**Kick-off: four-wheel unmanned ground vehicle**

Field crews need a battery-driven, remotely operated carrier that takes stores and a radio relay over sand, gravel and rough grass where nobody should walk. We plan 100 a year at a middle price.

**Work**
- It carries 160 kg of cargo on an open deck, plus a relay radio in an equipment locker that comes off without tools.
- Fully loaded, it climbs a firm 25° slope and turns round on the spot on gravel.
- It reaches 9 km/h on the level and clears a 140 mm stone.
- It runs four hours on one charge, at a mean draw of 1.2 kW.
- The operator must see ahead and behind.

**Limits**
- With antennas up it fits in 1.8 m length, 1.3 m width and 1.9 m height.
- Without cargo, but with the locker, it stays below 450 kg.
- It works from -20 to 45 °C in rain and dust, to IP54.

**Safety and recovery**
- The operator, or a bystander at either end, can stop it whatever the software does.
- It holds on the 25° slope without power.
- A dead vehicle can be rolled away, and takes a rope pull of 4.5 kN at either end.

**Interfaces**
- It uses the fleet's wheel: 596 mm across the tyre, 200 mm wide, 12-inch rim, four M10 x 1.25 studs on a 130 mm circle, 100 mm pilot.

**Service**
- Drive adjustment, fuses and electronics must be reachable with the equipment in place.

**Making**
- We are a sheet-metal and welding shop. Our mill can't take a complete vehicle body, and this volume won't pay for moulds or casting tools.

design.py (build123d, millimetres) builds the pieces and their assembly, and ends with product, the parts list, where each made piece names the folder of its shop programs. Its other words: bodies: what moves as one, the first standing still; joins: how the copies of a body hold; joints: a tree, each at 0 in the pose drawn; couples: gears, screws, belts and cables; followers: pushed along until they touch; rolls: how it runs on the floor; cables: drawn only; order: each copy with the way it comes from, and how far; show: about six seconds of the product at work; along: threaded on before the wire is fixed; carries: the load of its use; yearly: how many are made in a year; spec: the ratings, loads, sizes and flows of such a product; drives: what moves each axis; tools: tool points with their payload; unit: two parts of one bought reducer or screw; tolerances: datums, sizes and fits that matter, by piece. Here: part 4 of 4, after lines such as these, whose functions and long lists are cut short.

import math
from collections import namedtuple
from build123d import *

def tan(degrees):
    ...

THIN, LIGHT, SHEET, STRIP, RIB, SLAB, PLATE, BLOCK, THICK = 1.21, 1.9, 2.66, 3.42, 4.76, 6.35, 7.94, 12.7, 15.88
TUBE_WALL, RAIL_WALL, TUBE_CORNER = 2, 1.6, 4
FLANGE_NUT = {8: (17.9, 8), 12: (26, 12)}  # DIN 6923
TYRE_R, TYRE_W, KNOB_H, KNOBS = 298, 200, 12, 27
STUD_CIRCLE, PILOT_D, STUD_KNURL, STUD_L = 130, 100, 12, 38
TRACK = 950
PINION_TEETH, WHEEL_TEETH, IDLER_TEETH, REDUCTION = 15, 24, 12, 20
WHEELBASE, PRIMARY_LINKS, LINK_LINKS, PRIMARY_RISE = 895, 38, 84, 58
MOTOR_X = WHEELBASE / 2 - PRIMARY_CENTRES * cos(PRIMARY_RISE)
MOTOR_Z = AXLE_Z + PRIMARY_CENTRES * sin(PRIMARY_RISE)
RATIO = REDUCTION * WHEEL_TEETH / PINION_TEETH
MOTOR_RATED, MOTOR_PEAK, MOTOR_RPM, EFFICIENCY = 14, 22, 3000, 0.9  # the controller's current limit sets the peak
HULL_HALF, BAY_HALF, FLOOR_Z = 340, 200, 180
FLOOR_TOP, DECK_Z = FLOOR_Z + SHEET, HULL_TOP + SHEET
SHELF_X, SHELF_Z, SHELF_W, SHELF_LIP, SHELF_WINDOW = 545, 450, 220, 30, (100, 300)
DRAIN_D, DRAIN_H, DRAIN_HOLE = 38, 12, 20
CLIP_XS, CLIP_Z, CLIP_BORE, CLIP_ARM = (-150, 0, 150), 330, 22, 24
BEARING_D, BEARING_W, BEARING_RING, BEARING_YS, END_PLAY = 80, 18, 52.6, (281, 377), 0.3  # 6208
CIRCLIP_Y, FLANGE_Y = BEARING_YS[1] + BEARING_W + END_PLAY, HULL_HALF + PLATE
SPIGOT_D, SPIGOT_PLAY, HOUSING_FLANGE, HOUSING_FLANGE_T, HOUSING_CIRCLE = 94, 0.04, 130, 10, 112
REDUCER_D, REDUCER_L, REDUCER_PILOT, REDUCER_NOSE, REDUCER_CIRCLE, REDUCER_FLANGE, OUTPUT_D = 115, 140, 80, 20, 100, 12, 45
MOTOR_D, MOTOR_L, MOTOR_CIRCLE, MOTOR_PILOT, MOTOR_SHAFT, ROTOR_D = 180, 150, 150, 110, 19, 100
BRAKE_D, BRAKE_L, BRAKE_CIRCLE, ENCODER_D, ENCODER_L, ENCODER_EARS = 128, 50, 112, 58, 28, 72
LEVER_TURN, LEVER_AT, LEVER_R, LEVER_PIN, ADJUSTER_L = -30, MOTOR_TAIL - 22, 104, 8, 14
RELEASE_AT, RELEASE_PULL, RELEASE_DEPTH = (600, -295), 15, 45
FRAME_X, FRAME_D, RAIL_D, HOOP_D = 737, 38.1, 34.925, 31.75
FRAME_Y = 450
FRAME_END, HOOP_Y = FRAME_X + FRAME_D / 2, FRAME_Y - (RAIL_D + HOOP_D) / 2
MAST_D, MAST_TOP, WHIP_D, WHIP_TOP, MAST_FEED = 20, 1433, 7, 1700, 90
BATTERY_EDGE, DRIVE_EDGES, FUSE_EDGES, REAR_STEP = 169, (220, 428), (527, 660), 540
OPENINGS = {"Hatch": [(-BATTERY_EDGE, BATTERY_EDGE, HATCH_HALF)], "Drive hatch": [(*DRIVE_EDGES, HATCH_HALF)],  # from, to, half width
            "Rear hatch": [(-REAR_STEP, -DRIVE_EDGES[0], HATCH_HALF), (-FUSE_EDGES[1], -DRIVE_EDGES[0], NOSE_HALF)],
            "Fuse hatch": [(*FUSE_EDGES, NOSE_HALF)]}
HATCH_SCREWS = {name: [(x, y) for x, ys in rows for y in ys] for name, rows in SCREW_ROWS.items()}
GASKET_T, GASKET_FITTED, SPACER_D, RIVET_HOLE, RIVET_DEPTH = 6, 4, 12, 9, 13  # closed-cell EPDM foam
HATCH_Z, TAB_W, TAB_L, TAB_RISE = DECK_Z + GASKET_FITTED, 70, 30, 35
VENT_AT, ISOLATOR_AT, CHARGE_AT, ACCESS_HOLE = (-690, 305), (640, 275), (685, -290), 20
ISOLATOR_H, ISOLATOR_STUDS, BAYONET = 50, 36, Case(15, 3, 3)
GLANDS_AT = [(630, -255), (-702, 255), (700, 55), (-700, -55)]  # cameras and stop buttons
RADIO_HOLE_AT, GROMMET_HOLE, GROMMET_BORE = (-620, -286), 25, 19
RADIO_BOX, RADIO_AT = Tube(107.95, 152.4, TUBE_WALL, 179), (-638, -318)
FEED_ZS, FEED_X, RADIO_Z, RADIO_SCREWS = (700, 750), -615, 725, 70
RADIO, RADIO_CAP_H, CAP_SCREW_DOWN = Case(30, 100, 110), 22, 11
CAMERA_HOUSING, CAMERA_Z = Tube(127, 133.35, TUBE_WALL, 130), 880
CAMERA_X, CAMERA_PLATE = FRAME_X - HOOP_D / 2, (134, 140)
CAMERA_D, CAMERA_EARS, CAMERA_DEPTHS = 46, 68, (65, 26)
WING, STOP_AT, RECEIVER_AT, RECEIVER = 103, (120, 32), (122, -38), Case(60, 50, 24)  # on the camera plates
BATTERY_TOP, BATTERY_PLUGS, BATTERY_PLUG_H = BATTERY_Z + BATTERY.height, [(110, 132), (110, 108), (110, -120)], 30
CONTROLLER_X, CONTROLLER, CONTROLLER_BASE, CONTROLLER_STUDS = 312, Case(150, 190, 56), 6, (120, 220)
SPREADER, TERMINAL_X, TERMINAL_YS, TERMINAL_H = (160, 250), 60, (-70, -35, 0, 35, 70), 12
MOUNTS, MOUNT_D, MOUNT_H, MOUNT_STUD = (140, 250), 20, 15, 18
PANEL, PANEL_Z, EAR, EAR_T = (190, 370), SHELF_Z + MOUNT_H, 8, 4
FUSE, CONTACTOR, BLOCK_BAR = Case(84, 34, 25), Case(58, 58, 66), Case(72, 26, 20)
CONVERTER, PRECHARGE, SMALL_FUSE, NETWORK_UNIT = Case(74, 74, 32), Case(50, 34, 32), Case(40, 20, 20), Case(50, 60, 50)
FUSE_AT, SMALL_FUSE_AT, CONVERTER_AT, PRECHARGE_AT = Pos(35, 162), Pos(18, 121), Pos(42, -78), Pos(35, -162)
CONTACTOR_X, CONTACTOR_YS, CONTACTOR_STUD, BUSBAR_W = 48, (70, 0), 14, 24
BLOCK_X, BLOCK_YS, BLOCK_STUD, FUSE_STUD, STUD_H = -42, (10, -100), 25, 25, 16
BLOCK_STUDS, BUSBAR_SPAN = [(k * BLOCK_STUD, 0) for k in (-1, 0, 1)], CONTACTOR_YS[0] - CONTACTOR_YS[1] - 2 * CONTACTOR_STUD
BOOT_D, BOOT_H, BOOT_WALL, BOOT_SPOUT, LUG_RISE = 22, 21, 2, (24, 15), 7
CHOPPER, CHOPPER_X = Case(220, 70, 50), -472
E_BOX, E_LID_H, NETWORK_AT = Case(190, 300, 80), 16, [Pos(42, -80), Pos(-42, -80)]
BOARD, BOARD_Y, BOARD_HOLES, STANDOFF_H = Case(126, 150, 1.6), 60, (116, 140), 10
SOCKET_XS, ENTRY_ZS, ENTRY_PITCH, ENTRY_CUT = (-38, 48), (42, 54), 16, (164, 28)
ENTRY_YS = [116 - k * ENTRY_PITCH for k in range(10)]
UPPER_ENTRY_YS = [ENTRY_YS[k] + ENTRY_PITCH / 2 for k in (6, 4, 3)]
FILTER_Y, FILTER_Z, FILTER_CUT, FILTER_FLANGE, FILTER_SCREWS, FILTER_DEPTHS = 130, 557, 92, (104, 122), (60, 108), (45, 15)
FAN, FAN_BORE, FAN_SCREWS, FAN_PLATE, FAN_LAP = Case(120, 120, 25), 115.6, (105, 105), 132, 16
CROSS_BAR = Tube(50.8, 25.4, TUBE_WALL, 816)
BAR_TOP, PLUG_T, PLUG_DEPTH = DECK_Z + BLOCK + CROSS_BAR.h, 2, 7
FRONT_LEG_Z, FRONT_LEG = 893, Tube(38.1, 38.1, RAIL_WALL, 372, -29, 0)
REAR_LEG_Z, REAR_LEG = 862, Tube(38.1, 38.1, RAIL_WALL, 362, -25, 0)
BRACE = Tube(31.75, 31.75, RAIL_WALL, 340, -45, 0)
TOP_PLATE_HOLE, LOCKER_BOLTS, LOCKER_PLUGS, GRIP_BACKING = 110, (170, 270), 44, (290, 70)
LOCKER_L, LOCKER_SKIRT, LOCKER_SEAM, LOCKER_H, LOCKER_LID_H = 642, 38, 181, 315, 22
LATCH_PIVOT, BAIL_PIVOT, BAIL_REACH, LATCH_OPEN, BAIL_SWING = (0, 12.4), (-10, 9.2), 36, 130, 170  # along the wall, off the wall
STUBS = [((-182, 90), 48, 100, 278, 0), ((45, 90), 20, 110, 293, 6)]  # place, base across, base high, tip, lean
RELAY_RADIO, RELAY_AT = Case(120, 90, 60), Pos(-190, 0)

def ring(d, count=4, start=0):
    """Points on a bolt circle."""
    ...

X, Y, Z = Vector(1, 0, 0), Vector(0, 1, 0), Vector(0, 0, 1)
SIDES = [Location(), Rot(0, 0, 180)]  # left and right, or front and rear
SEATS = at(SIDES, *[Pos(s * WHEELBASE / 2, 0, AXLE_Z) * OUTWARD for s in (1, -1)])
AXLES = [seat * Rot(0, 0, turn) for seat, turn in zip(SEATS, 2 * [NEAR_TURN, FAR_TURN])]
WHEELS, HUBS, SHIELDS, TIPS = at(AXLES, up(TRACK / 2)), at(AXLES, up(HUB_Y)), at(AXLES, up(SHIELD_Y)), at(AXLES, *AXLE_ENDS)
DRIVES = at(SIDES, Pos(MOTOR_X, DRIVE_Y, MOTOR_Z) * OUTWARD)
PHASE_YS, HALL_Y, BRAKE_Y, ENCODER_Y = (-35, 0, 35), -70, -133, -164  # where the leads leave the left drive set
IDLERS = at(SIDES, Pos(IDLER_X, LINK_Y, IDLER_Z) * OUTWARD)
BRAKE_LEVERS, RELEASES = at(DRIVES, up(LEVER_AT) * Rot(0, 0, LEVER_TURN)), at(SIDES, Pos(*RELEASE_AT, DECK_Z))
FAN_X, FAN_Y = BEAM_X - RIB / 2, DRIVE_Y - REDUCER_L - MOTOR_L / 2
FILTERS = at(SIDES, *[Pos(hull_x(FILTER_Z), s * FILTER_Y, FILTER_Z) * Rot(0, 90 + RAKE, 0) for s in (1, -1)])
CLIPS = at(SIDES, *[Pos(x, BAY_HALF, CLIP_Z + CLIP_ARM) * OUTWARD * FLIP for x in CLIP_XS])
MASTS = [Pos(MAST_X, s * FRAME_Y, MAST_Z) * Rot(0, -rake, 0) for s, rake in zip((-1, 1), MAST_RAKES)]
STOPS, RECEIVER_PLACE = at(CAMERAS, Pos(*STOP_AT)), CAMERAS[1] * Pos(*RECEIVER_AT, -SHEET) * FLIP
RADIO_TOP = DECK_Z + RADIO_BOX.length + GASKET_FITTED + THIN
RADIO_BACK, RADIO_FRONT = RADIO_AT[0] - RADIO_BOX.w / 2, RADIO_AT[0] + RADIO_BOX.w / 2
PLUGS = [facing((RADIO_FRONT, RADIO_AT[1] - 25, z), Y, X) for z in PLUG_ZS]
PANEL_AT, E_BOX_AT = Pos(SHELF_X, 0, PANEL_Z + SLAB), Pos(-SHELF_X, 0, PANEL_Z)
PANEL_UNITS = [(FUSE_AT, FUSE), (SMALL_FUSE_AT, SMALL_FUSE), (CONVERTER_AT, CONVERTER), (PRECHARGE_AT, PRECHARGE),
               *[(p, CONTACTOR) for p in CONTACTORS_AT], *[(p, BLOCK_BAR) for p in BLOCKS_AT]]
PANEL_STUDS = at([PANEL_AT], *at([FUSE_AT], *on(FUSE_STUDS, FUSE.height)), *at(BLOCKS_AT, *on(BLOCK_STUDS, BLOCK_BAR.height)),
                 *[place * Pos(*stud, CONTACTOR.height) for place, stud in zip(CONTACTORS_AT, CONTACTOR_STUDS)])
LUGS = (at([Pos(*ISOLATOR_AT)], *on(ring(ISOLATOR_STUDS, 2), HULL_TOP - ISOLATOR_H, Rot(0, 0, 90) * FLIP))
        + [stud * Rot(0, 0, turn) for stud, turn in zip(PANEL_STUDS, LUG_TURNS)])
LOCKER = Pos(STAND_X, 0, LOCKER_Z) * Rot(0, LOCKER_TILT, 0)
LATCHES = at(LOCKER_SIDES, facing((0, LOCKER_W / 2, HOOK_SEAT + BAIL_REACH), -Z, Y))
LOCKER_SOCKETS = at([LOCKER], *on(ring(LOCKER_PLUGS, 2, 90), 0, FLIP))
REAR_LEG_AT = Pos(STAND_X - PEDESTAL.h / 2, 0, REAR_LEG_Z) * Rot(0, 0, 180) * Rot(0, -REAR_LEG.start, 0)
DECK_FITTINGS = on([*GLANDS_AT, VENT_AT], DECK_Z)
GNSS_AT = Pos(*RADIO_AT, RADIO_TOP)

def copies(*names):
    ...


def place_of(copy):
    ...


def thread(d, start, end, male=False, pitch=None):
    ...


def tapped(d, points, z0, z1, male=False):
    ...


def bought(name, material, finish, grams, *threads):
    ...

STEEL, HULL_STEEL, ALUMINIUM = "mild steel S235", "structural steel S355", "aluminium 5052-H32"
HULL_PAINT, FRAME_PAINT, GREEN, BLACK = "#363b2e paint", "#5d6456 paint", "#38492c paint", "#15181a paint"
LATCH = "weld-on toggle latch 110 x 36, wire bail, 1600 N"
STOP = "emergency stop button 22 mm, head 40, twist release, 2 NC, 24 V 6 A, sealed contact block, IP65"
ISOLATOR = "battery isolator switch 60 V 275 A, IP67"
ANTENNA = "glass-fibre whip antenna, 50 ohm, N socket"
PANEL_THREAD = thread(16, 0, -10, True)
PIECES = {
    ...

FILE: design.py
    "Distribution block": bought("terminal block 250 A, three M8 studs", "PBT-GF30 V0", "#8c1d18 plastic", 150,
                                 *tapped(8, BLOCK_STUDS, BLOCK_BAR.height, BLOCK_BAR.height + STUD_H, True)),
    "Auxiliary fuse": bought("blade fuse 80 V 10 A in its holder", "PBT-GF30 V0", "black plastic", 25),
    "Converter": bought("DC-DC converter 48 V to 24 V 240 W", "aluminium", "aluminium", 290),
    "Precharge module": bought("precharge relay 24 V with resistor 47 ohm", "aluminium", "brass", 110),
    "Video server": bought("two-channel video server 24 V 5 W", "aluminium", "#23405c paint", 170),
    "Network switch": bought("Ethernet switch with PoE and RS-485 port, 24 V 4 W", "aluminium", "black anodised aluminium", 190),
    "Radio": bought("two-antenna IP radio with GNSS receiver, 24 V 12 W", "aluminium", "black anodised aluminium", 480,
                    *tapped(4, ring(RADIO_SCREWS, 2), 0, 9)),
    "Relay radio": bought("sealed relay radio 24 V 10 W, IP67", "aluminium", "black anodised aluminium", 750),
    "Front camera": bought("sealed zoom driving camera 24 V 4 W, IP67", "aluminium", "black anodised aluminium", 300),
    "Rear camera": bought("sealed wide-angle camera 24 V 2 W, IP67", "aluminium", "black anodised aluminium", 180),
    "Stop button": bought(STOP, "PA6", "#c0281e plastic", 40, thread(22, 0, -15, True)),
    "Stop contacts": bought(STOP, "PA6", "black plastic", 30),
    "Isolator": bought(ISOLATOR, "PBT-GF30 V0", "black plastic", 260, thread(22, 0, 14, True),
                       *tapped(8, ring(ISOLATOR_STUDS, 2), -ISOLATOR_H, -ISOLATOR_H - STUD_H, True)),
    "Isolator key": bought(ISOLATOR, "PA6", "#c0281e plastic", 12),
    "Charge socket": bought("charging socket 60 V 30 A with cap, IP67", "PA6-GF30 V0", "black plastic", 45, thread(22, 0, -15, True)),
    "Cable gland": bought("cable gland M16 x 1.5, IP68", "PA6", "black plastic", 9, PANEL_THREAD),
    "Vent": bought("membrane vent M16 x 1.5", "PA6", "black plastic", 6, PANEL_THREAD),
    "Payload connector": bought("circular connector M16 with its plug, IP67", "aluminium", "black anodised aluminium", 70, PANEL_THREAD),
    "Locker connector": bought("circular connector M16 with its angled plug, IP67", "aluminium", "black anodised aluminium", 50, PANEL_THREAD),
    "Antenna socket": bought("N bulkhead socket 50 ohm with its plug", "stainless steel 304", "steel", 55, PANEL_THREAD),
    "GNSS antenna": bought("GNSS antenna on a stalk", "ASA", "#5d6456 plastic", 130, PANEL_THREAD),
    "Antenna mast": bought(ANTENNA, "glass fibre", FRAME_PAINT, 420),
    "Antenna whip": bought(ANTENNA, "glass fibre", BLACK, 25),
    "Rear stub antenna": bought("stub antenna with loading coil", "PA6", "black plastic", 220, PANEL_THREAD),
    "Front stub antenna": bought("stub antenna with swivel", "PA6", "black plastic", 80, PANEL_THREAD),
    "Conduit": bought("flat corrugated conduit with end flanges", "PA6", "black plastic", 450),
    "Toggle latch": bought(LATCH, STEEL, HULL_PAINT, 31),
    "Latch lever": bought(LATCH, STEEL, HULL_PAINT, 45),
    "Latch bail": bought(LATCH, "steel", "zinc steel", 14),
    "Access plug": bought("ribbed sealing plug for a 20 mm hole", "rubber EPDM", "black rubber", 3),
    "Cable entry grommet": bought("split cable entry grommet, 13 x 5 mm", "rubber EPDM", "black rubber", 40),
    **{name: {**bought(f"rubber grommet for a 25 mm hole, 25 x 19, {panel} mm panel", "rubber", "black rubber", 3), "flexible": True}
       for name, panel in (("Grommet", 2), ("Deck grommet", 2.5))},
    "Pedestal bush": bought("ribbed push-in cable bush 25 x 19", "HDPE", "black plastic", 2),
    **{name: bought(f"ribbed tube plug {tube.w} x {tube.h}", "HDPE", "black plastic", 4)
       for name, tube in (("Bar plug", CROSS_BAR), ("Leg plug", FRONT_LEG), ("Brace plug", BRACE))},
    "Cable clip": bought("cushioned P-clip 22 x 15", "steel", "zinc steel", 16),
    # The mount's body is rubber, bonded between the steel plates of its studs
    "Rubber mount": bought("rubber buffer mount 20 x 15 M6, two studs 18 mm", "zinc steel", "black rubber", 21,
                           thread(6, 0, -MOUNT_STUD, True), thread(6, MOUNT_H, MOUNT_H + MOUNT_STUD, True)),
    "Lid spacer": bought("hexagon standoff M6 x 80", "steel", "zinc steel", 38, thread(6, 0, 20), thread(6, E_BOX.height, E_BOX.height - 20)),
    "Cable lug": bought("crimp ring lug 35 mm2, M8, tinned", "copper", "tin", 4),  # its ring is drawn, not its barrel
    "Tow ring": bought("forged ring bolt M12, ring 64", "steel", HULL_PAINT, 160, thread(12, 0, -30, True)),
    "Rail eye": bought("eye bolt M8", "steel", HULL_PAINT, 35, thread(8, 0, -13, True)),
    "Drain plug": bought("screw plug DIN 908 M16 x 1.5", "steel", "zinc steel", 24, thread(16, 0, -DRAIN_H, True)),
    "Panel nut M16": bought("panel lock nut M16 x 1.5", "steel", "zinc steel", 5, thread(16, 0, 4)),
    "Panel nut M22": bought("panel lock nut M22 x 1.5", "steel", "zinc steel", 8, thread(22, 0, 4)),
    "Axle washer": bought("hardened washer 21 x 50 x 6", "steel", FRAME_PAINT, 76),
    "Pinion washer": bought("hardened washer 13 x 50 x 6", "steel", "blackened steel", 86),
    "Plate bolt": bought("hex flange bolt M10 x 25, class 8.8, zinc plated, DIN 6921", "steel", "zinc steel", 31, thread(10, 0, -25, True)),
    "Tow nut": bought("serrated flange nut M12, class 8, zinc plated, DIN 6923", "steel", "zinc steel", 22, thread(12, 0, FLANGE_NUT[12][1])),
    "Terminal nut": bought("serrated flange nut M8, class 8, zinc plated, DIN 6923", "steel", "zinc steel", 8, thread(8, 0, FLANGE_NUT[8][1])),
    "Blind nut M6": bought("closed-end blind rivet nut M6, spacer head 4 mm", "steel", "zinc steel", 6, thread(6, GASKET_FITTED, 1.5 - RIVET_DEPTH)),
    "Weld nut": bought("hexagon weld nut DIN 929 M10", STEEL, HULL_PAINT, 10, thread(10, 0, 8)),
    "Leg bush": bought(f"ribbed tube plug {REAR_LEG.w} x {REAR_LEG.h} with cable hole", "HDPE", "black plastic", 4),
    "Sealing ring": bought("flat sealing ring DIN 7603 16 x 20 x 1.5, copper, for M16", "copper", "copper", 1.5),
    # The bonded seal has a nitrile lip inside its steel ring
    "Bonded seal M12": bought("bonded seal M12, 12.7 x 18 x 1.5, nitrile, 400 bar", "zinc steel", "zinc steel", 1.2),
    "O-ring": {"bought": "ORING 90x2"},
    **{name: {"bought": size, "finish": "zinc flake steel"} for name, size in {
        "Housing screw, thread lock": "ISO4762 M8x20", "Set screw M6": "ISO4026 M6x6", "Set screw M4": "ISO4026 M4x4",
        "Reducer screw, thread lock": "ISO4762 M10x25", "Motor screw": "ISO4762 M8x25", "Brake screw": "ISO4762 M6x60",
        "Pinion bolt, thread lock": "ISO4017 M12x25", "Jack screw, thread lock": "ISO4017 M10x35", "Idler bolt, thread lock": "ISO4017 M20x55",
        "Stand bolt": "ISO4017 M10x50", "Leg bolt": "ISO4017 M10x60", "Brace bolt": "ISO4017 M10x45", "Nut M10, thread lock": "ISO4032 M10",
        "Fan screw, thread lock": "ISO4762 M4x35", "Locating screw": "ISO4762 M6x16", "Floor stud": "STUD M6x25", "Standoff": "STANDOFF M3x10",
        "Camera screw, thread lock": "ISO7380 M4x10", "Board screw": "ISO7380 M3x6", "Mast bolt": "ISO4017 M6x45",
        "Hatch screw": "ISO4017 M6x16", "Screw M6, thread lock": "ISO7380 M6x16", "Nut M6": "ISO7040 M6", "Clinch nut M6": "CLINCH M6",
        "Unit screw": "ISO7380 M4x16", "Screw M4, thread lock": "ISO7380 M4x8", "Nut M4": "ISO10511 M4", "Clinch nut M4": "CLINCH M4"}.items()},
}


# ======================================================== Bodies and joins

def half(names, k):
    return names[k * len(names) // 2:(k + 1) * len(names) // 2]


def near(names, frame, reach):
    """The copies that lie within reach of a frame's Z axis, on its side of the hull."""
    return [c for name in names for c in half(copies(name), 0 if Plane(frame).z_dir.Y > 0 else 1)
            if math.hypot(*tuple((frame.inverse() * place_of(c)).position)[:2]) < reach]


def joined(how, first, second):
    """Joins each of the first copies to its share of the second."""
    return [[c, second[k * len(second) // len(first)], how] for k, c in enumerate(first)]


def welded(first, *others):
    return [join for other in others for join in joined("weld", copies(first), copies(other))]


def shares(name, **counts):
    """Deals out the copies of a piece that has several uses, in the order of their places."""
    left = iter(copies(name))
    return {use: [next(left) for _ in range(count)] for use, count in counts.items()}


CLINCH = shares("Clinch nut M4", locker=4, cameras=4, radio=2, fans=8)
WELD_NUTS = shares("Weld nut", deck=4, walls=8)
LUG_USES, BOOTS = [shares(name, isolator=2, panel=len(PANEL_STUDS)) for name in ("Cable lug", "Terminal boot")]
TERMINAL_NUTS = shares("Terminal nut", isolator=2, panel=len(PANEL_STUDS) + 2)
UNIT_SCREWS, NUTS_M4 = [shares(name, panel=2 * len(PANEL_UNITS), box=4, relay=2, conduit=4, filters=16, receiver=2) for name in ("Unit screw", "Nut M4")]
SCREWS_M4 = shares("Screw M4, thread lock", encoders=4, radio=2, cap=2, lid=4)
SCREWS_M6 = shares("Screw M6, thread lock", clips=len(CLIPS), straps=4, box=4)
NUTS_M6 = shares("Nut M6", clips=len(CLIPS), controllers=8, chopper=2, panel=4, masts=4, stand=4)
NUTS_M16 = shares("Panel nut M16", deck=len(DECK_FITTINGS), releases=2, radio=5, gnss=1, stubs=2, locker=2)
NUTS_M22 = shares("Panel nut M22", charge=1, isolator=1, stops=2)

WHEEL_NAMES, SIDE_NAMES = ["front left wheel", "rear left wheel", "rear right wheel", "front right wheel"], ["left", "right"]
ON_AXLE = ["Axle", "Bearing inner ring", "Link sprocket", "Chain wheel", "Sand shield", "Set screw M6", "Hub key", "Hub", "Wheel stud",
           "Axle washer", "Axle nut", "Split pin", "Front rim", "Rear rim", "Tyre", "Wheel nut"]
SIDE_BODIES = {"pinion": ["Reducer output", "Pinion", "Pinion washer", "Pinion bolt, thread lock"],
               "rotor": ["Motor rotor", "Reducer sun", "Brake disc", "Encoder disc", "Set screw M4"], "idler": ["Idler sprocket"],
               "brake lever": ["Brake lever"], "brake release": ["Release handle"], "latch": ["Latch lever"], "bail": ["Latch bail"]}
BODIES = {
    "hull": ["Belly-1"],
    **{name: near(ON_AXLE, axle, STUD_CIRCLE) for name, axle in zip(WHEEL_NAMES, AXLES)},
    **{f"{side} {body}": [f"{name}-{n}" for name in names] for n, side in enumerate(SIDE_NAMES, 1) for body, names in SIDE_BODIES.items()},
    "locker": [*copies("Locker floor", "Locker wall", "Locker band", "Wall doubler", "End plate", "Grip backing", "Rear grip", "Front grip",
                       "Toggle latch", "Locker connector", "Relay radio", "Locker lid", "Lid handle", "Lid lip", "Conduit", "Rear stub antenna",
                       "Front stub antenna"), *CLINCH["locker"], *SCREWS_M4["lid"], *NUTS_M16["stubs"], *NUTS_M16["locker"],
               *[c for use in ("relay", "conduit") for c in UNIT_SCREWS[use] + NUTS_M4[use]]],
}

# The welds are MIG fillets, run tight all round on the hull's skin, and made before painting; their beads aren't drawn
# Every screw and set screw without a lock nut gets medium thread lock, but for those of the hatches. Bolts are class 8.8, in nuts of
# class 8 from M8 up. The axle nuts are drawn to 280 N m, at which each cone carries twice a side's peak torque without its key.
JOINS = [
    *welded("Outer pad", "Side wall"), *welded("Side wall", "Belly", "Deck plate"), *welded("Axle rib", "Side wall", "Belly", "Deck plate"),
    *welded("Inner wall", "Belly", "Deck plate"), *welded("Cross member", "Belly"), *welded("Tow pad", "Belly"), *welded("Drain boss", "Belly"),
    *welded("Battery tray", "Belly"), *welded("Belly", "Deck plate"), *welded("Tow rib", "Belly"), *welded("Idler post", "Side wall", "Belly"),
    *joined("weld", WELD_NUTS["deck"], copies("Deck plate")), *joined("weld", WELD_NUTS["walls"], copies("Inner wall")),
    *welded("Bay web", "Inner wall", "Side wall", "Deck plate"), *welded("Notched bay web", "Inner wall", "Side wall", "Deck plate"),
    *welded("Jack seat", "Inner wall", "Notched bay web"), *welded("Jack lug", "Motor plate"),
    *joined("weld", copies("Strap lug"), 2 * copies("Inner wall")), *welded("Fan plate", "Hatch beam"),
    *welded("Hatch beam", "Deck plate"), *welded("Strip beam", "Deck plate"), *welded("Side wall", "Strip beam"),
    *[[a, b, "weld"] for a in copies("Cross member", "Shelf", "Tow rib", "Hatch beam") for b in copies("Inner wall")],
    *welded("Hatch stiffener", "Hatch"), *welded("Rear hatch stiffener", "Rear hatch"),
    *welded("Side rib", "Side wall", "Deck plate"), *welded("Side tube", "Deck plate"), *welded("End tube", "Deck plate"),
    *[[a, b, "weld"] for a in copies("Side tube") for b in copies("End tube")],
    *welded("Rail post", "Side tube", "Rail"), *welded("Rail cap", "Rail"), *welded("Hoop", "End tube"),
    *[[a, b, "weld"] for a in copies("Rail") for b in copies("Hoop")],
    *welded("Hoop upright", "End tube", "Hoop", "Camera plate"), *welded("Lashing eye", "Deck plate", "Side tube"),
    *welded("Radio box", "Deck plate"), *welded("Radio cover", "Radio box"),
    *[[socket, other, "weld"] for socket, rail in zip(copies("Raked mast socket", "Mast socket"), copies("Rail")) for other in (rail, "End tube-2")],
    ["Camera housing-1", "Camera plate-1", "weld"], *welded("Camera back", "Camera housing"),
    *welded("Bar foot", "Cross bar"), *welded("Front leg", "Pedestal"), *welded("Rear leg", "Pedestal"), *welded("Brace", "Pedestal"),
    *welded("Bar sleeve", "Cross bar"), *welded("Top plate", "Pedestal"), *welded("Front cheek", "Front leg"), *welded("Rear cheek", "Rear leg"),
    *joined("weld", copies("Front cheek"), ["Cross bar-1"]), *joined("weld", copies("Rear cheek", "Brace"), ["Cross bar-2"]),
    *welded("Locker wall", "Locker floor", "Locker band", "Rear grip"), *welded("Locker band", "Front grip"), *welded("Lid handle", "Locker lid"),
    [*copies("Locker wall"), "weld"], [*copies("Locker band"), "weld"], *joined("weld", copies("Locker wall", "Locker band"), copies("Grip backing")),
    *welded("Wall doubler", "Locker wall"), *welded("End plate", "Locker wall"), *welded("Toggle latch", "Locker wall"),
    *welded("Lid lip", "Locker lid"), *welded("Latch hook", "Top plate"), *welded("Brace sleeve", "Brace"),
    *joined("crimp", copies("Blind nut M6"), copies("Deck plate")), *joined("press", copies("Bearing inner ring"), copies("Axle")),
    *joined("press", copies("Clinch nut M6"), copies("Shelf")), *joined("press", CLINCH["fans"], copies("Fan plate")),
    *joined("press", CLINCH["locker"], copies("Locker band")), *joined("press", CLINCH["cameras"], copies("Camera plate")),
    *joined("press", CLINCH["radio"], copies("Radio box")), *joined("press", copies("Standoff"), copies("Electronics box")),
    *joined("press", copies("Wheel stud"), copies("Hub")), *joined("press", copies("Shaft seal"), copies("Bearing housing")),
    *joined("press", copies("Floor stud"), copies("Belly")), *joined("press", copies("Access plug"), copies("Deck plate")),
    *joined("stake", copies("Split pin"), copies("Axle nut")), *joined("press", copies("Terminal boot", "Busbar boot", "Busbar boot"), copies("Terminal nut")),
    *joined("press", copies("Bar plug"), copies("Cross bar")),
    *joined("press", copies("Leg plug", "Leg bush", "Brace plug", "Pedestal bush"), copies("Front leg", "Rear leg", "Brace", "Pedestal")),
    *joined("glue", copies("Battery pad"), copies("Battery tray")), *joined("glue", copies("Strap pad"), copies("Battery strap")),
    *joined("glue", copies("Cap gasket"), copies("Radio cap")), *joined("glue", copies("Hatch gasket", "Fuse hatch gasket"), copies("Deck plate")),
]


# ======================================================== Cables
# 51.2 V, 200 A: battery, fuse, isolator, two contactors in series, distribution block, both motor controllers, and back; 35 mm2.
#   Each controller feeds its motor by three phases of 25 mm2, and reads Hall sensors, thermistor and encoder by two leads.
#   The 10 A auxiliary fuse, tapped behind the isolator, guards the thin leads to converter and precharge module.
#   The precharge module bridges the contactors. The charge socket has its own 30 A port on the battery (2 x 4 mm2).
#   The brake chopper hangs on the rear controller's terminals (10 mm2), and burns what a full or cold battery refuses.
# 24 V, 10 A: the converter feeds J1 of the controller board.
#   The stop loop leads 24 V through the radio stop receiver and both contacts of the rear button (J10), then both of the front one (J7).
#   Only from there do the contactors, each with its own switch, the precharge relay (J2, 0.4 A) and the brakes (J5, J6, 1.25 A each) get it.
#   A two-way suppressor lies across each of these coils, so that the brakes close before the vehicle can run away on a slope.
#   J5 and J6 also read the switches of the hand releases; the drives stay off while one is pulled. J3 and J4 are CAN to the controllers.
#   J8, the only five-pin socket, is RS-485 and feeds the network switch, and through it video server, cameras, radio and relay radio (1.6 A).
#   J11 feeds the two filter fans (1 A), J12 the two motor fans (0.5 A).
#   The board's tilt sensor lowers torque and speed on slopes over 15 degrees, but torque never below the motor's rated 14 N m.
# The thin cables have several cores, and carry their own return. Each controller is set to draw 100 A at most from the battery.
# The plugs at the cables' ends inside the hull aren't drawn

def lead(d, colour, *corners, frame=Location(), body="hull", ends=None):
    """A cable that runs from corner to corner, in bends of up to five diameters; its ends may be on other bodies."""
    points = [(frame * Pos(*p)).position for p in corners]
    legs = [b - a for a, b in zip(points, points[1:])]
    room = [leg.length - 1.3 * d if k in (0, len(legs) - 1) else 0.48 * leg.length for k, leg in enumerate(legs)]
    way = [(points[0], legs[0])]
    for k, (a, b) in enumerate(zip(legs, legs[1:])):
        back = min(5 * d * tan(a.get_angle(b) / 2), room[k], room[k + 1])
        way += [(points[k + 1] - a.normalized() * back, a), (points[k + 1] + b.normalized() * back, b)]
    way.append((points[-1], legs[-1]))
    first, last = ends or (body, body)
    bodies = [first] + [body] * (len(way) - 2) + [last]
    return {"d": d, "finish": f"{colour} rubber", "through": [[name, list(p), list(v.normalized())] for name, (p, v) in zip(bodies, way)]}


def spot(frame, x=0, y=0, z=0):
    return tuple((frame * Pos(x, y, z)).position)


def from_lug(lug, reach, thin=False):
    """Out through a boot's spout, where a thin lead lies on top of the thick one."""
    start, rise = (4, LUG_RISE + 8) if thin else (9, LUG_RISE)
    return [spot(lug, start, 0, rise), spot(lug, reach, 0, rise)]


def to_lug(lug, reach, thin=False):
    return from_lug(lug, reach, thin)[::-1]


# Cables pass under the drive sets, so that these lift out, and rise in the gap before each shelf.
GAP_X, LANE_Y = SHELF_X - SHELF_W / 2 - 12, BAY_HALF - CLIP_BORE / 2 - 2.5
POLE_X, POLE_Z = CONTROLLER_X + TERMINAL_X, FLOOR_TOP + SLAB + CONTROLLER.height + TERMINAL_H  # a controller's terminals
SOCKET_Y, SOCKET_Z = CONTROLLER.width / 2 + TERMINAL_H, FLOOR_TOP + SLAB + CONTROLLER.height / 2
BOW_X = MOTOR_X - 60  # the motor's leads hang in a bow, which gives the drive set its travel


def power_cables():
    red, black, top, plug = "#b3261e", "black", PANEL_Z + SLAB, BATTERY_TOP + BATTERY_PLUG_H
    switched, fused, fuse_out, fuse_in, front_minus, rear_minus, minus_in, rear_plus, front_plus, plus_in, contactor_in, contactor_out = LUGS
    (plus, minus, charge), fuse_y, (b_plus, b_minus) = BATTERY_PLUGS, FUSE_AT.position.Y, TERMINAL_YS[:2]
    switch, to_gap, over, under = SHELF_X + CONTACTOR_X, SHELF_X + BLOCK_X - GAP_X, 515, 415
    small_x, small_y, small = spot(PANEL_AT * SMALL_FUSE_AT, z=SMALL_FUSE.height)

    def to_rear(x, dz, y):
        return [(x, -LANE_Y, CLIP_Z + dz), (-POLE_X, -LANE_Y, CLIP_Z + dz), (-POLE_X, -y, CLIP_Z + dz), (-POLE_X, -y, POLE_Z)]

    return [
        lead(10, red, (*plus, plug), (*plus, over), (175, 140, over), (200, fuse_y, under), (GAP_X, fuse_y, under),
             *to_lug(fuse_in, fuse_in.position.X - GAP_X)),
        lead(10, red, *from_lug(fuse_out, 45), *to_lug(fused, 45)),
        lead(10, red, *from_lug(switched, 45), *to_lug(contactor_in, 55)),
        lead(10, red, *from_lug(contactor_out, 145), *to_lug(plus_in, 58)),
        lead(10, black, (*minus, plug), (*minus, over), (175, 100, over), (200, 85, under), (GAP_X, 85, under), *to_lug(minus_in, to_gap)),
        *[lead(10, colour, *from_lug(lug, to_gap), (GAP_X, y, POLE_Z - 5), (POLE_X + 9, y, POLE_Z - 5))
          for colour, lug, y in ((red, front_plus, b_plus), (black, front_minus, b_minus))],
        lead(10, red, *from_lug(rear_plus, to_gap), *to_rear(GAP_X, 5.2, b_plus)),
        lead(10, black, *from_lug(rear_minus, to_gap), (GAP_X, 10, 400), (450, 10, CLIP_Z - 5.2), *to_rear(450, -5.2, b_minus)),
        *[lead(6, colour, (CHOPPER_X + CHOPPER.width / 2, -y, 220), (-418, -y, 220), (-400, -y, POLE_Z - 5), (-POLE_X - 9, -y, POLE_Z - 5))
          for colour, y in ((red, b_plus), (black, b_minus))],
        lead(9, black, (*CHARGE_AT, DECK_Z - 20), (*CHARGE_AT, 550), (600, -192, 525), (403, -180, 520), (403, -180, 375), (200, -180, 375),
             (178, -130, over), (*charge, over), (*charge, plug)),
        lead(4, red, *from_lug(contactor_in, 38, True), (625, small_y, 575), (small_x + 12, small_y, 575), (small_x + 12, small_y, small)),
        lead(4, red, (small_x - 2, small_y, small), (small_x - 2, small_y, 570), (570, -62, 570), (570, -62, top + CONVERTER.height)),
        lead(4, black, *from_lug(front_minus, 38, True), (465, -50, 506), (515, -50, 488), (550, -50, 488)),
        lead(4, red, (small_x - 10, small_y, small), (small_x - 10, small_y, 585), (switch, -162, 585), (switch, -162, top + PRECHARGE.height)),
        lead(4, red, (555, -162, 497), (465, -162, 506), *to_lug(rear_plus, 38, True)),
    ]


def drive_cables(side, name):
    belly, lever = MOTOR_Z - MOTOR_D / 2 - 12, spot(BRAKE_LEVERS[0], LEVER_R, 0, -3)
    return [
        *[lead(9, colour, (MOTOR_X, y, belly), (MOTOR_X, y, belly - 32), (BOW_X, to, POLE_Z - 5), (POLE_X - 9, to, POLE_Z - 5), frame=side)
          for colour, y, to in zip(("#d8b400", "#2e7d32", "#1f4fa3"), PHASE_YS, TERMINAL_YS[2:])],
        lead(5, "black", (MOTOR_X, HALL_Y, belly), (MOTOR_X, HALL_Y, belly - 20), (BOW_X, HALL_Y, (belly + POLE_Z) / 2),
             (CONTROLLER_X + 20, HALL_Y, POLE_Z + 20), (CONTROLLER_X + 20, HALL_Y, POLE_Z), frame=side),
        lead(5, "grey", (MOTOR_X, ENCODER_Y, MOTOR_Z - ENCODER_D / 2 - 20), (MOTOR_X, ENCODER_Y, 310), (CONTROLLER_X, ENCODER_Y, SOCKET_Z),
             (CONTROLLER_X, -SOCKET_Y, SOCKET_Z), frame=side),
        lead(5, "black", lever, (lever[0], -240, lever[2]), (*RELEASE_AT, 535), (*RELEASE_AT, DECK_Z + 5 - RELEASE_DEPTH), frame=side,
             ends=(f"{name} brake lever", f"{name} brake release")),
    ]


def signal_cables():
    (level, upper), top, pad = [PANEL_Z + z for z in ENTRY_ZS], PANEL_Z + SLAB, PANEL_Z + STANDOFF_H + BOARD.height
    brake, port_y, (board_x, edge_x) = MOTOR_Z - BRAKE_D / 2 - 12, -50, [x - SHELF_X for x in SOCKET_XS]
    fan_x, fan_z, y = FAN_X + FAN.height / 2, MOTOR_Z - FAN.width / 2, ENTRY_YS
    (front_x, front_y), (rear_x, rear_y), front_stop, rear_stop = GLANDS_AT

    def from_board(k, x=board_x, ys=ENTRY_YS, z=level):
        return [(x, ys[k], pad), (x, ys[k], z), (-GAP_X, ys[k], z)]

    def from_edge(k):
        return from_board(k, edge_x, UPPER_ENTRY_YS, upper)

    def forward(start, lane, to=GAP_X):
        dy, dz = [*ring(12, 6), (0, 0)][lane]
        return [*start, (-GAP_X, start[-1][1], 470 - 12 * lane), *[(x, LANE_Y + dy, CLIP_Z + dz) for x in (-GAP_X, to)]]

    def rising(across, high):
        return [(GAP_X, across, 250 + across), (GAP_X, across, high)]

    def to_button(stop):
        return [spot(stop, z=-55), spot(stop, z=-28)]

    def to_filter(k, side):
        return [spot(FILTERS[k], 0, side * reach, 10 - FILTER_DEPTHS[0]) for reach in (FILTER_CUT / 2 + 30, (FILTER_CUT - 0.5) / 2)]

    return [
        lead(5, "#b3261e", *forward(from_board(0), 0), *rising(104, 535), (528, 104, 535), (528, -92, 535), (585, -92, 535),
             (585, -92, top + CONVERTER.height)),
        lead(5, "grey", *forward(from_board(1), 1), *rising(114, 500), (535, 114, 500), (535, CONTACTOR_YS[0], 500), (564, CONTACTOR_YS[0], 500)),
        lead(4, "grey", (622, CONTACTOR_YS[0], 500), (645, CONTACTOR_YS[0], 500), (645, CONTACTOR_YS[1], 500), (622, CONTACTOR_YS[1], 500)),
        lead(4, "grey", (622, CONTACTOR_YS[1], 490), (645, CONTACTOR_YS[1], 490), (645, -162, 490), (605, -162, 490)),
        lead(5, "#6a3d9a", *forward(from_board(2), 2, 215), (CONTROLLER_X, 160, 300), (CONTROLLER_X, 160, SOCKET_Z), (CONTROLLER_X, SOCKET_Y, SOCKET_Z)),
        lead(5, "#6a3d9a", *from_board(3), (-GAP_X, y[3], 450), (-395, -150, 290), (-395, -150, SOCKET_Z), (-CONTROLLER_X, -150, SOCKET_Z),
             (-CONTROLLER_X, -SOCKET_Y, SOCKET_Z)),
        lead(5, "black", *forward(from_board(4), 4, 215), (265, 150, 340), (265, BRAKE_Y, 340), (MOTOR_X, BRAKE_Y, 370), (MOTOR_X, BRAKE_Y, brake)),
        lead(5, "black", *from_board(5), (-GAP_X, y[5], 388), (-MOTOR_X, -BRAKE_Y, 388), (-MOTOR_X, -BRAKE_Y, brake)),
        lead(5, "#d8b400", *forward(from_board(6), 5), *rising(134, 582), (640, 134, 590), (655, front_stop[1], 590), (*front_stop, 590),
             (*front_stop, 700), (CAMERA_X - 55, STOP_AT[0], 780), *to_button(STOPS[0])),
        lead(5, "#d8b400", *from_edge(0), (-GAP_X, UPPER_ENTRY_YS[0], 590), (*rear_stop, 590), (*rear_stop, 700),
             *[spot(RECEIVER_PLACE, 0, -reach, RECEIVER.height / 2) for reach in (RECEIVER.width, RECEIVER.width / 2)]),
        lead(5, "#d8b400", *[spot(RECEIVER_PLACE, z=z) for z in (RECEIVER.height, 52)], *to_button(STOPS[1])),
        lead(5, "grey", *forward(from_edge(1), 3), *rising(144, 570), *to_filter(0, 1)),
        lead(4, "grey", to_filter(0, -1)[1], to_filter(1, 1)[1]),
        lead(5, "grey", *from_edge(2), (-GAP_X, UPPER_ENTRY_YS[2], 470), (-400, 100, 372), (-fan_x, 100, 372), (-fan_x, 20 - FAN_Y, 400),
             (-fan_x, 20 - FAN_Y, fan_z)),
        lead(4, "grey", (-fan_x, -FAN_Y, fan_z), (-fan_x, -FAN_Y, 380), *[(s * fan_x, 8 - LANE_Y, CLIP_Z) for s in (-1, 1)], (fan_x, FAN_Y, 380),
             (fan_x, FAN_Y, fan_z)),
        lead(4, "grey", (board_x, y[7], pad), (board_x, y[7], level - 8), (board_x, port_y, level - 8)),
        lead(4, "grey", (17 - SHELF_X, -95, level), (-17 - SHELF_X, -95, level)),
        lead(5, "black", *forward([(30 - SHELF_X, port_y, level), (30 - SHELF_X, y[7], level), (-GAP_X, y[7], level)], 6), *rising(124, 570),
             (520, 124, 570), (520, -200, 570), (front_x, front_y, 570), (front_x, front_y, 720), (front_x, 0, 760),
             (front_x, 0, CAMERA_Z), (CAMERA_X - CAMERA_DEPTHS[0], 0, CAMERA_Z)),
        lead(5, "black", (52 - SHELF_X, port_y, level), (52 - SHELF_X, y[8], level), (-GAP_X, y[8], level), (-GAP_X, y[8], 570),
             (-640, rear_y, 570), (rear_x, rear_y, 570), (rear_x, rear_y, CAMERA_Z), (rear_x, CAMERA_D / 2, CAMERA_Z)),
        lead(5, "#1f4fa3", (-55 - SHELF_X, port_y, level), (-55 - SHELF_X, y[9], level), (-GAP_X, y[9], level), (-GAP_X, y[9], 575),
             (RADIO_HOLE_AT[0], -150, 575), (*RADIO_HOLE_AT, 575), (*RADIO_HOLE_AT, 680), (RADIO_FACE, RADIO_HOLE_AT[1], 680)),
    ]


def radio_cables():
    inside, post_x = RADIO_AT[1] + RADIO_BOX.h / 2, HOOP_D / 2 + 3 - FRAME_X
    cables = [lead(3, "black", spot(GNSS_AT, z=-10), spot(GNSS_AT, z=-35), (RADIO_FACE, RADIO_AT[1], RADIO_TOP - 35))]
    for z, mast, s in zip(FEED_ZS, MASTS, (-1, 1)):
        feed = spot(mast, MAST_D / 2 + 10, 0, MAST_FEED)
        cables += [lead(3, "black", (FEED_X, inside - 10, z), (FEED_X, inside - 60, z), (RADIO_FACE, inside - 60, z)),
                   lead(5, "black", (FEED_X, inside + 24, z), (FEED_X, inside + 60, z), (post_x, inside + 60, z), (post_x, s * (HOOP_Y - 4), z),
                        (post_x, s * (HOOP_Y - 4), feed[2]), (post_x, s * FRAME_Y, feed[2]), feed)]
    cables += [lead(3, "black", spot(plug, z=-10), (RADIO_FACE, *spot(plug)[1:])) for plug in PLUGS]
    for stub, x in zip(STUBS, (-220, -160)):
        cables.append(lead(3, "black", (*stub[0], LOCKER_H - 10), (*stub[0], 230), (x, 20, 130), (x, 20, LIGHT + RELAY_RADIO.height),
                           frame=LOCKER, body="locker"))
    cables += [lead(5, "black", (0, y, 10), (0, y, 42), spot(RELAY_AT, RELAY_RADIO.length / 2, y, 42), frame=LOCKER, body="locker")
               for _, y in ring(LOCKER_PLUGS, 2, 90)]

    def up_the_stand(y, socket):
        return [spot(REAR_LEG_AT, REAR_LEG.length + 55, -y), spot(REAR_LEG_AT, -20, -y), spot(socket, 11, 0, 28)]

    loop = [(-430, -300, 722), (-372, -270, 694), (-306, -240, 700), (-306, -225, 754), (-385, -205, 758), (-428, -180, 706), (-385, -90, 674)]
    return cables + [lead(7, "black", spot(PLUGS[0], z=68), spot(PLUGS[0], z=95), (-400, -190, 690), *up_the_stand(3.2, LOCKER_SOCKETS[0])),
                     lead(5, "black", spot(PLUGS[1], z=68), spot(PLUGS[1], z=100), *loop, *up_the_stand(-3.8, LOCKER_SOCKETS[1]))]


RADIO_FACE = RADIO_BACK + TUBE_WALL + RADIO.length


# ======================================================== Order of assembly

def put(names, travel=60, way=None):
    """Each copy comes along its own Z axis (against it, if travel is negative), unless a way is given."""
    return [{"put": [c], "from": [round(v, 5) for v in (way or Plane(place_of(c)).z_dir) * math.copysign(1, travel)], "travel": abs(travel)}
            for c in (copies(names) if isinstance(names, str) else names)]


def fasten(names, travel=30):
    """Fasteners that come from the same side go in together."""
    steps = {}
    for step in put(names, travel):
        steps.setdefault(tuple(step["from"]), {**step, "put": []})["put"] += step["put"]
    return list(steps.values())


def lowered(names, *moves):
    """In through the hatch, then along the moves, which are listed from its place outward."""
    return [{"put": names, "path": [list(move) for move in (*moves, Z * 520)]}]


def reached(names, travel, *moves):
    """Fasteners that come in through the hatch and along the moves before they go home."""
    return [s for step in fasten(names, travel) for s in lowered(step["put"], Vector(*step["from"]) * travel, *moves)]


def group(name, steps, way=None, travel=300):
    return [{"group": name, "steps": steps}] + ([{"put": ["@" + name], "from": list(way), "travel": travel}] if way else [])


def to_hatch(copy):
    """From under the deck's end to below the nearest hatch."""
    x, y, _ = place_of(copy).position
    return Vector(math.copysign(sum(FUSE_EDGES) / 2, x) - x, math.copysign(120, y) - y)


def round_hatches(name):
    """Those of the fuse hatch pass under the camera housing."""
    uses = shares(name, **{hatch: len(points) for hatch, points in HATCH_SCREWS.items()})
    return reached(uses.pop("Fuse hatch"), 45, X * -200) + fasten(sum(uses.values(), []))


def hull_steps():
    steps = put("Belly") + fasten("Floor stud", -30) + put("Drain boss") + put("Battery tray")
    for k, out in enumerate((Y, -Y)):
        steps += group(f"inner wall {k + 1}", [*put([f"Inner wall-{k + 1}"]), *fasten(half(WELD_NUTS["walls"], k)),
                                               *put([f"Jack seat-{k + 1}"], 30, out), *put(copies("Strap lug")[k::2], 30, -out)], Z, 460)
    steps += put("Cross member", 460, Z)
    for k in (0, 1):
        steps += group(f"shelf {k + 1}", put([f"Shelf-{k + 1}"]) + fasten(half(copies("Clinch nut M6"), k), 50), Z)
        steps += group(f"beam {k + 1}", put([f"Fan plate-{k + 1}"]) + fasten(half(CLINCH["fans"], k)) + put([f"Hatch beam-{k + 1}"]), Z)
    steps += put(copies("Tow rib", "Bay web", "Notched bay web", "Idler post"), 460, Z) + put("Tow pad")
    for k, way in enumerate((Y, -Y)):
        steps += group(f"side wall {k + 1}", [*put([f"Side wall-{k + 1}"]), *put(half(copies("Outer pad"), k)),
                                              *put(half(copies("Axle rib"), k), 60, -way)], way)
    steps += group("deck", put("Deck plate") + fasten(WELD_NUTS["deck"]) + put("Strip beam", 60, -Z), Z)
    steps += group("radio box", put("Radio box") + put("Radio cover") + fasten(CLINCH["radio"], 15), Z)
    steps += put("Side rib", 460, -Z) + put(copies("Lashing eye", "Side tube", "End tube", "Rail post", "Hoop upright", "Hoop"), 350, Z)
    steps += put("Rail", 200, Z) + put("Rail cap") + put(copies("Mast socket", "Raked mast socket"), 60, -X) + put("Camera plate", -60)
    steps += fasten(CLINCH["cameras"]) + put("Camera housing", 60, -X) + put("Camera back") + fasten(copies("Sealing ring", "Bonded seal M12"))
    return steps + fasten(copies("Drain plug", "Rail eye")) + round_hatches("Blind nut M6") + put("Tow ring") + fasten("Tow nut")


def axle_steps():
    """Each axle is built into its housing on the bench, and goes in from outside; its wheels then find their cones."""
    steps = []
    for k, (seat, wheel) in enumerate(zip(SEATS, ("Chain wheel-1", "Link sprocket-1", "Chain wheel-2", "Link sprocket-2"))):
        n, out = k + 1, Plane(seat).z_dir
        inboard, (inner, outer) = X * -math.copysign(WHEELBASE / 2 - MOTOR_X, seat.position.X), (2 * k + 1, 2 * n)
        bearings = [{"put": [f"Bearing outer ring-{j}", f"Bearing inner ring-{j}"], "from": list(way), "travel": 140}
                    for j, way in ((inner, -out), (outer, out))]
        steps += group(f"axle {n}", put([f"Axle-{n}"]) + bearings)
        steps += group(f"cartridge {n}", [
            *put([f"Bearing housing-{n}"]), {"put": [f"@axle {n}"], "from": list(out), "travel": 220},
            *put([f"Circlip-{n}", f"Shaft seal-{n}"], 120), *put([f"O-ring-{n}"], -150), *put([f"Hub key-{inner}"])], out, 160)
        steps += fasten(copies("Housing screw, thread lock")[6 * k:6 * n]) + put([f"Sand shield-{n}"], 110) + put([f"Hub key-{outer}"], 30)
        steps += group(f"hub {n}", put([f"Hub-{n}"]) + fasten(copies("Wheel stud")[4 * k:4 * n], 60), out, 120)
        steps += lowered([wheel], out * -88, inboard)
        for name in ("Axle washer", "Axle nut", "Split pin"):
            steps += reached([f"{name}-{inner}"], 45, out * -30, inboard) + reached([f"{name}-{outer}"], 45, out * 30)
    return steps + fasten("Set screw M6", 25)


def fitting_steps():
    return [
        *put(copies("Charge socket", "Cable gland", "Access plug", "Stop button", "Stop receiver")), *reached("Vent", 12), *put("Deck grommet", 220),
        *[{**step, "put": [guide, *step["put"]]} for guide, step in zip(copies("Release guide"), put("Release handle"))],
        *fasten(NUTS_M22["stops"] + UNIT_SCREWS["receiver"]), *fasten(NUTS_M4["receiver"]), *put("Stop contacts", -30),
        *group("isolator", put("Isolator") + fasten(LUG_USES["isolator"]) + fasten(TERMINAL_NUTS["isolator"]) + fasten(BOOTS["isolator"])),
        *lowered(["@isolator"], Z * -28, to_hatch("Isolator-1")), *put(NUTS_M22["isolator"]),
        {**put("Isolator key")[0], "turn": {"at": [*ISOLATOR_AT, DECK_Z], "axis": [0, 0, 1], "angle": 90}},
        *[s for c in NUTS_M22["charge"] + NUTS_M16["deck"] for s in reached([c], 28, to_hatch(c))],
        *[s for c in NUTS_M16["releases"] for s in reached([c], RELEASE_DEPTH, to_hatch(c))],
        *put(copies("Filter fan", "Outlet filter")), *fasten(UNIT_SCREWS["filters"]),
        *[s for k, way in enumerate((-X, X)) for s in reached(half(NUTS_M4["filters"], k), 12, way * 100, Z * -30, way * 230)],
    ]

def drive_steps():
    steps = lowered(copies("Brake chopper"), Z * 30, X * 150) + reached(NUTS_M6["chopper"], 30, X * 150)
    steps += put("Heat spreader", 460) + put("Motor controller", 460) + fasten(NUTS_M6["controllers"])
    steps += fasten("Rubber mount") + group("power panel", [
        *put(copies("Power panel", "Main fuse", "Auxiliary fuse", "Converter", "Precharge module", "Contactor", "Distribution block", "Busbar")),
        *fasten(UNIT_SCREWS["panel"]), *fasten(NUTS_M4["panel"]), *fasten(LUG_USES["panel"]), *fasten(TERMINAL_NUTS["panel"]),
        *fasten(BOOTS["panel"] + copies("Busbar boot"))])
    steps += lowered(["@power panel"], Z * 25, X * (MOTOR_X - SHELF_X)) + fasten(NUTS_M6["panel"])
    for k, (out, ahead) in enumerate(((Y, X), (-Y, -X))):
        def unit(way, *names):
            return [{"put": [f"{name}-{k + 1}" for name in names], "from": list(way), "travel": 90}]
        steps += lowered([f"Motor fan-{k + 1}"], ahead * 60) + reached(half(copies("Fan screw, thread lock"), k), 60)
        steps += group(f"drive {k + 1}", [
            *unit(out, "Motor stator", "Motor rotor"), *unit(out, "Reducer housing", "Reducer output", "Reducer sun"),
            *fasten(half(copies("Motor screw"), k)), *unit(-out, "Brake body", "Brake disc", "Brake lever"),
            *fasten(half(copies("Brake screw"), k), 70), *unit(-out, "Encoder body", "Encoder disc"),
            *fasten(half(SCREWS_M4["encoders"], k) + [f"Set screw M4-{k + 1}"]),
            *group(f"motor plate {k + 1}", unit(out, "Motor plate") + unit(Z, "Jack lug"), out, 100),
            *fasten(half(copies("Reducer screw, thread lock"), k)), *unit(out, "Pinion"), *unit(out, "Pinion washer"),
            *unit(out, "Pinion bolt, thread lock"), *unit(Z, "Jack screw, thread lock")], Z, 520)
        steps += group(f"idler {k + 1}", [*unit(out, "Idler bolt, thread lock"), *unit(out, "Idler sprocket", "Idler bearing"),
                                          *unit(out, "Idler spacer"), *unit(out, "Idler nut")])
        steps += lowered([f"@idler {k + 1}"], Z * 100, out * -30)
    steps += fasten("Plate bolt") + put("Cable clip") + reached(SCREWS_M6["clips"], 60)
    steps += [s for k, out in enumerate((Y, -Y)) for s in reached(half(NUTS_M6["clips"], k), 15, Z * -80, out * -100)]
    return steps + [{"put": [c], "in_place": "threaded"} for c in copies("Primary chain", "Link chain")]


def electric_steps():
    return [
        *group("electronics", [
            *put("Electronics box"), *fasten("Standoff", -20), *put(copies("Cable entry grommet", "Controller board", "Video server", "Network switch"), 90),
            *fasten("Board screw"), *fasten(UNIT_SCREWS["box"]), *fasten(NUTS_M4["box"])], Z, 520),
        *fasten("Lid spacer", 90), *put("Electronics lid", 460, Z), *fasten(SCREWS_M6["box"]),
        *put(copies("Payload connector", "Antenna socket")), *fasten(NUTS_M16["radio"], 15), *lowered(copies("Radio"), X * 5),
        *fasten(SCREWS_M4["radio"], 15),
        *group("radio cap", put("Radio cap") + put("Cap gasket") + put("GNSS antenna") + fasten(NUTS_M16["gnss"]), Z), *fasten(SCREWS_M4["cap"], 15),
        *put("Antenna mast", 200), *put("Antenna whip"), *fasten("Mast bolt", 60), *fasten(NUTS_M6["masts"], 15),
        *put([*copies("Front camera", "Rear camera"), "Grommet-1"], 120), *fasten("Camera screw, thread lock"),
        *put(copies("Battery pad", "Battery"), 660),
        *[s for n in (1, 2) for s in group(f"strap {n}", put([f"Battery strap-{n}", f"Strap pad-{n}"], 240), Z, 660)], *fasten(SCREWS_M6["straps"]),
    ]


def module_steps():
    """Each latch is welded on while it is shut on its hook, which sets its draw."""
    lift = Plane(LOCKER).z_dir
    return [
        *put("Pedestal"), *put("Front leg", 60, X), *put("Rear leg", 60, -X),
        *[s for name in ("Brace", "Front cheek", "Rear cheek") for c, way in zip(copies(name), (Y, -Y)) for s in put([c], 12, way)],
        *put("Brace sleeve", 35, -Y), *put("Cross bar", 60, -Z), *put("Bar sleeve", 40, Z), *put("Bar foot", -30),
        *put("Top plate"), *put("Latch hook", 30, -lift),
        *fasten(copies("Leg bolt", "Brace bolt", "Locating screw"), 70), *fasten(copies("Nut M10, thread lock") + NUTS_M6["stand"], 15),
        *group("locker", [
            *put("Locker floor"), *put(copies("Locker wall", "Locker band"), -200), *fasten(CLINCH["locker"]), *put("Grip backing", 350, lift),
            *put("Rear grip", 60, -X), *put("Front grip", 60, X), *put(copies("Wall doubler", "End plate"))], lift),
        *[{"put": [f"{name}-{n}" for name in ("Toggle latch", "Latch lever", "Latch bail")], "path": [list(lift * -3.2), list(way * 60)]}
          for n, way in enumerate((Y, -Y), 1)],
        *put(copies("Bar plug", "Leg plug", "Leg bush")), {"put": copies("Pedestal bush"), "path": [list(X * 30), list(Z * -300)]},
        *[{"put": [c], "path": [list(Plane(place_of(c)).z_dir * (PLUG_DEPTH + 0.5)), list(way * 120)]} for c, way in zip(copies("Brace plug"), (Y, -Y))],
        *put("Locker connector", 220), *fasten(NUTS_M16["locker"]), *put("Relay radio", 350), *fasten(UNIT_SCREWS["relay"]),
        {"put": NUTS_M4["relay"], "path": [list(lift * -(LOCKER_SKIRT + 5)), list(Y * -500)]},
    ]


def closing_steps():
    rims = ["Front rim-1", "Rear rim-1", "Rear rim-2", "Front rim-2"]
    return [
        *put("Hatch gasket"), *lowered(copies("Fuse hatch gasket"), Z * 45, X * -200),
        *lowered(copies("Fuse hatch"), Z * 45, X * -200), *put("Drive hatch"),
        *[s for name in ("Hatch", "Rear hatch")
          for s in group(name.lower(), put(name) + put(f"{name} stiffener", -30), Z)], *round_hatches("Hatch screw"),
        *group("deck module", module_steps(), Z), *fasten("Stand bolt", 70),
        *[{**step, "put": [rim, *step["put"]]} for rim, step in zip(rims, put("Tyre", 220))], *fasten("Wheel nut", 120),
        *group("locker lid", [
            *put(copies("Locker lid", "Lid handle")), *put("Lid lip", 30, -X), *put(copies("Rear stub antenna", "Front stub antenna", "Conduit")),
            *fasten(NUTS_M16["stubs"]), *fasten(UNIT_SCREWS["conduit"]), *fasten(NUTS_M4["conduit"])], Plane(LOCKER).z_dir),
        *fasten(SCREWS_M4["lid"]),
    ]


# ======================================================== Joints and product

def joint(name, kind, frame, way="z_dir", on="hull", **words):
    return {"name": name, "type": kind, "on": on, "moves": name, "at": list(frame.position), "axis": list(getattr(Plane(frame), way)), **words}


def hand_joints(k, side):
    """The hand release of one brake, and one latch of the locker."""
    n, (lever, bail) = k + 1, [LATCHES[k] * Pos(x, 0, z) for x, z in (LATCH_PIVOT, BAIL_PIVOT)]
    return [joint(f"{side} brake release", "slide", RELEASES[k], range=[0, RELEASE_PULL], holds_by=[f"Release handle-{n}", f"Release guide-{n}"]),
            joint(f"{side} brake lever", "hinge", BRAKE_LEVERS[k], "y_dir", range=[0, RELEASE_PULL * RELEASE_RATIO]),
            joint(f"{side} latch", "hinge", lever, "y_dir", "locker", range=[0, LATCH_OPEN], holds_by=[f"Latch lever-{n}", f"Toggle latch-{n}"]),
            joint(f"{side} bail", "hinge", bail * Rot(0, 0, 180), "y_dir", f"{side} latch", range=[0, BAIL_SWING])]


CARGO_KG, CARGO_X, RELEASE_RATIO = 160, 64, math.degrees(1 / LEVER_R)
SHAFTS = [*zip(WHEEL_NAMES, WHEELS), *[(f"{side} {part}", frame) for part, frames in (("pinion", DRIVES), ("rotor", DRIVES), ("idler", IDLERS))
                                       for side, frame in zip(SIDE_NAMES, frames)]]

product = {
    "name": "Four-wheel skid-steer unmanned ground vehicle",
    "yearly": 100,
    "pieces": PIECES,
    "bodies": BODIES,
    "joins": JOINS,
    # Motor plates and idlers, which are set with a spanner, are drawn clamped for new chains; stop buttons and
    # isolator key, which move as sold, are drawn switched on
    "joints": [*[joint(name, "hinge", frame, axis=[0, 1, 0]) for name, frame in SHAFTS],
               joint("locker", "slide", LOCKER, range=[0, 2 * LOCKER_SKIRT], comes_out=True, holds_by="hand",
                     after={f"{side} latch": LATCH_OPEN for side in SIDE_NAMES}),
               *[item for k, side in enumerate(SIDE_NAMES) for item in hand_joints(k, side)]],
    "couples": [couple for k, side in enumerate(SIDE_NAMES) for couple in (
        {"follows": f"{side} pinion", "drive": WHEEL_NAMES[2 * k],
         "between": [f"Pinion-{k + 1}", f"Chain wheel-{k + 1}"], "belt": f"Primary chain-{k + 1}"},
        {"follows": WHEEL_NAMES[2 * k + 1], "drive": f"{side} pinion",
         "between": [f"Link sprocket-{k + 1}", f"Pinion-{k + 1}"], "belt": f"Link chain-{k + 1}"},
        {"follows": f"{side} idler", "drive": f"{side} pinion",
         "between": [f"Idler sprocket-{k + 1}", f"Pinion-{k + 1}"], "belt": f"Link chain-{k + 1}"},
        {"follows": f"{side} brake lever", "drive": f"{side} brake release", "ratio": RELEASE_RATIO, "cable": True},
        {"follows": f"{side} rotor", "drive": f"{side} pinion", "ratio": REDUCTION,
         "between": [f"Reducer sun-{k + 1}", f"Reducer output-{k + 1}"], "unit": True})],
    "followers": [{"joint": f"{side} bail", "between": [f"Latch bail-{n}", f"Latch hook-{n}", f"Wall doubler-{n}"], "toward": -1}
                  for n, side in enumerate(SIDE_NAMES, 1)],
    "drives": [{"joint": WHEEL_NAMES[2 * k], "by": [f"Motor stator-{k + 1}", f"Motor rotor-{k + 1}"], "brake": True,
                "rated": int(MOTOR_RATED * RATIO * EFFICIENCY), "peak": int(MOTOR_PEAK * RATIO * EFFICIENCY),
                "speed": int(MOTOR_RPM * 6 / RATIO)} for k in (0, 1)],
    "rolls": {"along": [1, 0, 0], "wheels": [[name, tyre] for name, tyre in zip(WHEEL_NAMES, copies("Tyre"))]},
    "tools": [{"on": "Hatch-1", "at": [CARGO_X, 0, HATCH_Z + SHEET], "payload_kg": CARGO_KG}],
    "carries": [{"on": copies("Deck plate", *OPENINGS), "newtons": round(CARGO_KG * 9.81)}],
    "cables": [*power_cables(), *drive_cables(SIDES[0], "left"), *drive_cables(SIDES[1], "right"), *signal_cables(), *radio_cables()],
    "order": hull_steps() + axle_steps() + fitting_steps() + drive_steps() + electric_steps() + closing_steps(),
    "show": [{"move": {"roll": 1500}, "seconds": 2.5}, {"move": {"roll": -500}, "seconds": 2.5}, {"move": {"roll": 0}, "seconds": 1}],
    "tolerances": {
        "Bearing housing": {"general": "ISO 2768-mK", "datums": [[HOUSING_CIRCLE / 2, 0, FLANGE_Y], [0, BEARING_D / 2, BEARING_YS[1]]],
                            "features": [{"at": [0, BEARING_D / 2, BEARING_YS[1]], "size": "H7", "ra": 1.6}]},
        "Outer pad": {"general": "ISO 2768-mK", "datums": [[HOUSING_CIRCLE / 2, 0, PLATE], [0, SPIGOT_D / 2, PLATE / 2]],
                      "features": [{"at": [0, SPIGOT_D / 2, PLATE / 2], "size": "H8", "ra": 1.6}]},
        "Motor plate": {"general": "ISO 2768-mK", "datums": [[0, REDUCER_PILOT, 0], [0, REDUCER_PILOT / 2, PLATE / 2]],
                        "features": [{"at": [0, REDUCER_PILOT / 2, PLATE / 2], "size": "H7"}]}},
    "spec": {"grams": 325000, "size": [None, TRACK + TYRE_W, WHIP_TOP], "volts": 51.2, "watts": 1200, "run_hours": 4, "ip": 54,
             "use": "vehicle, outdoor", "celsius": [-20, 45]},
}
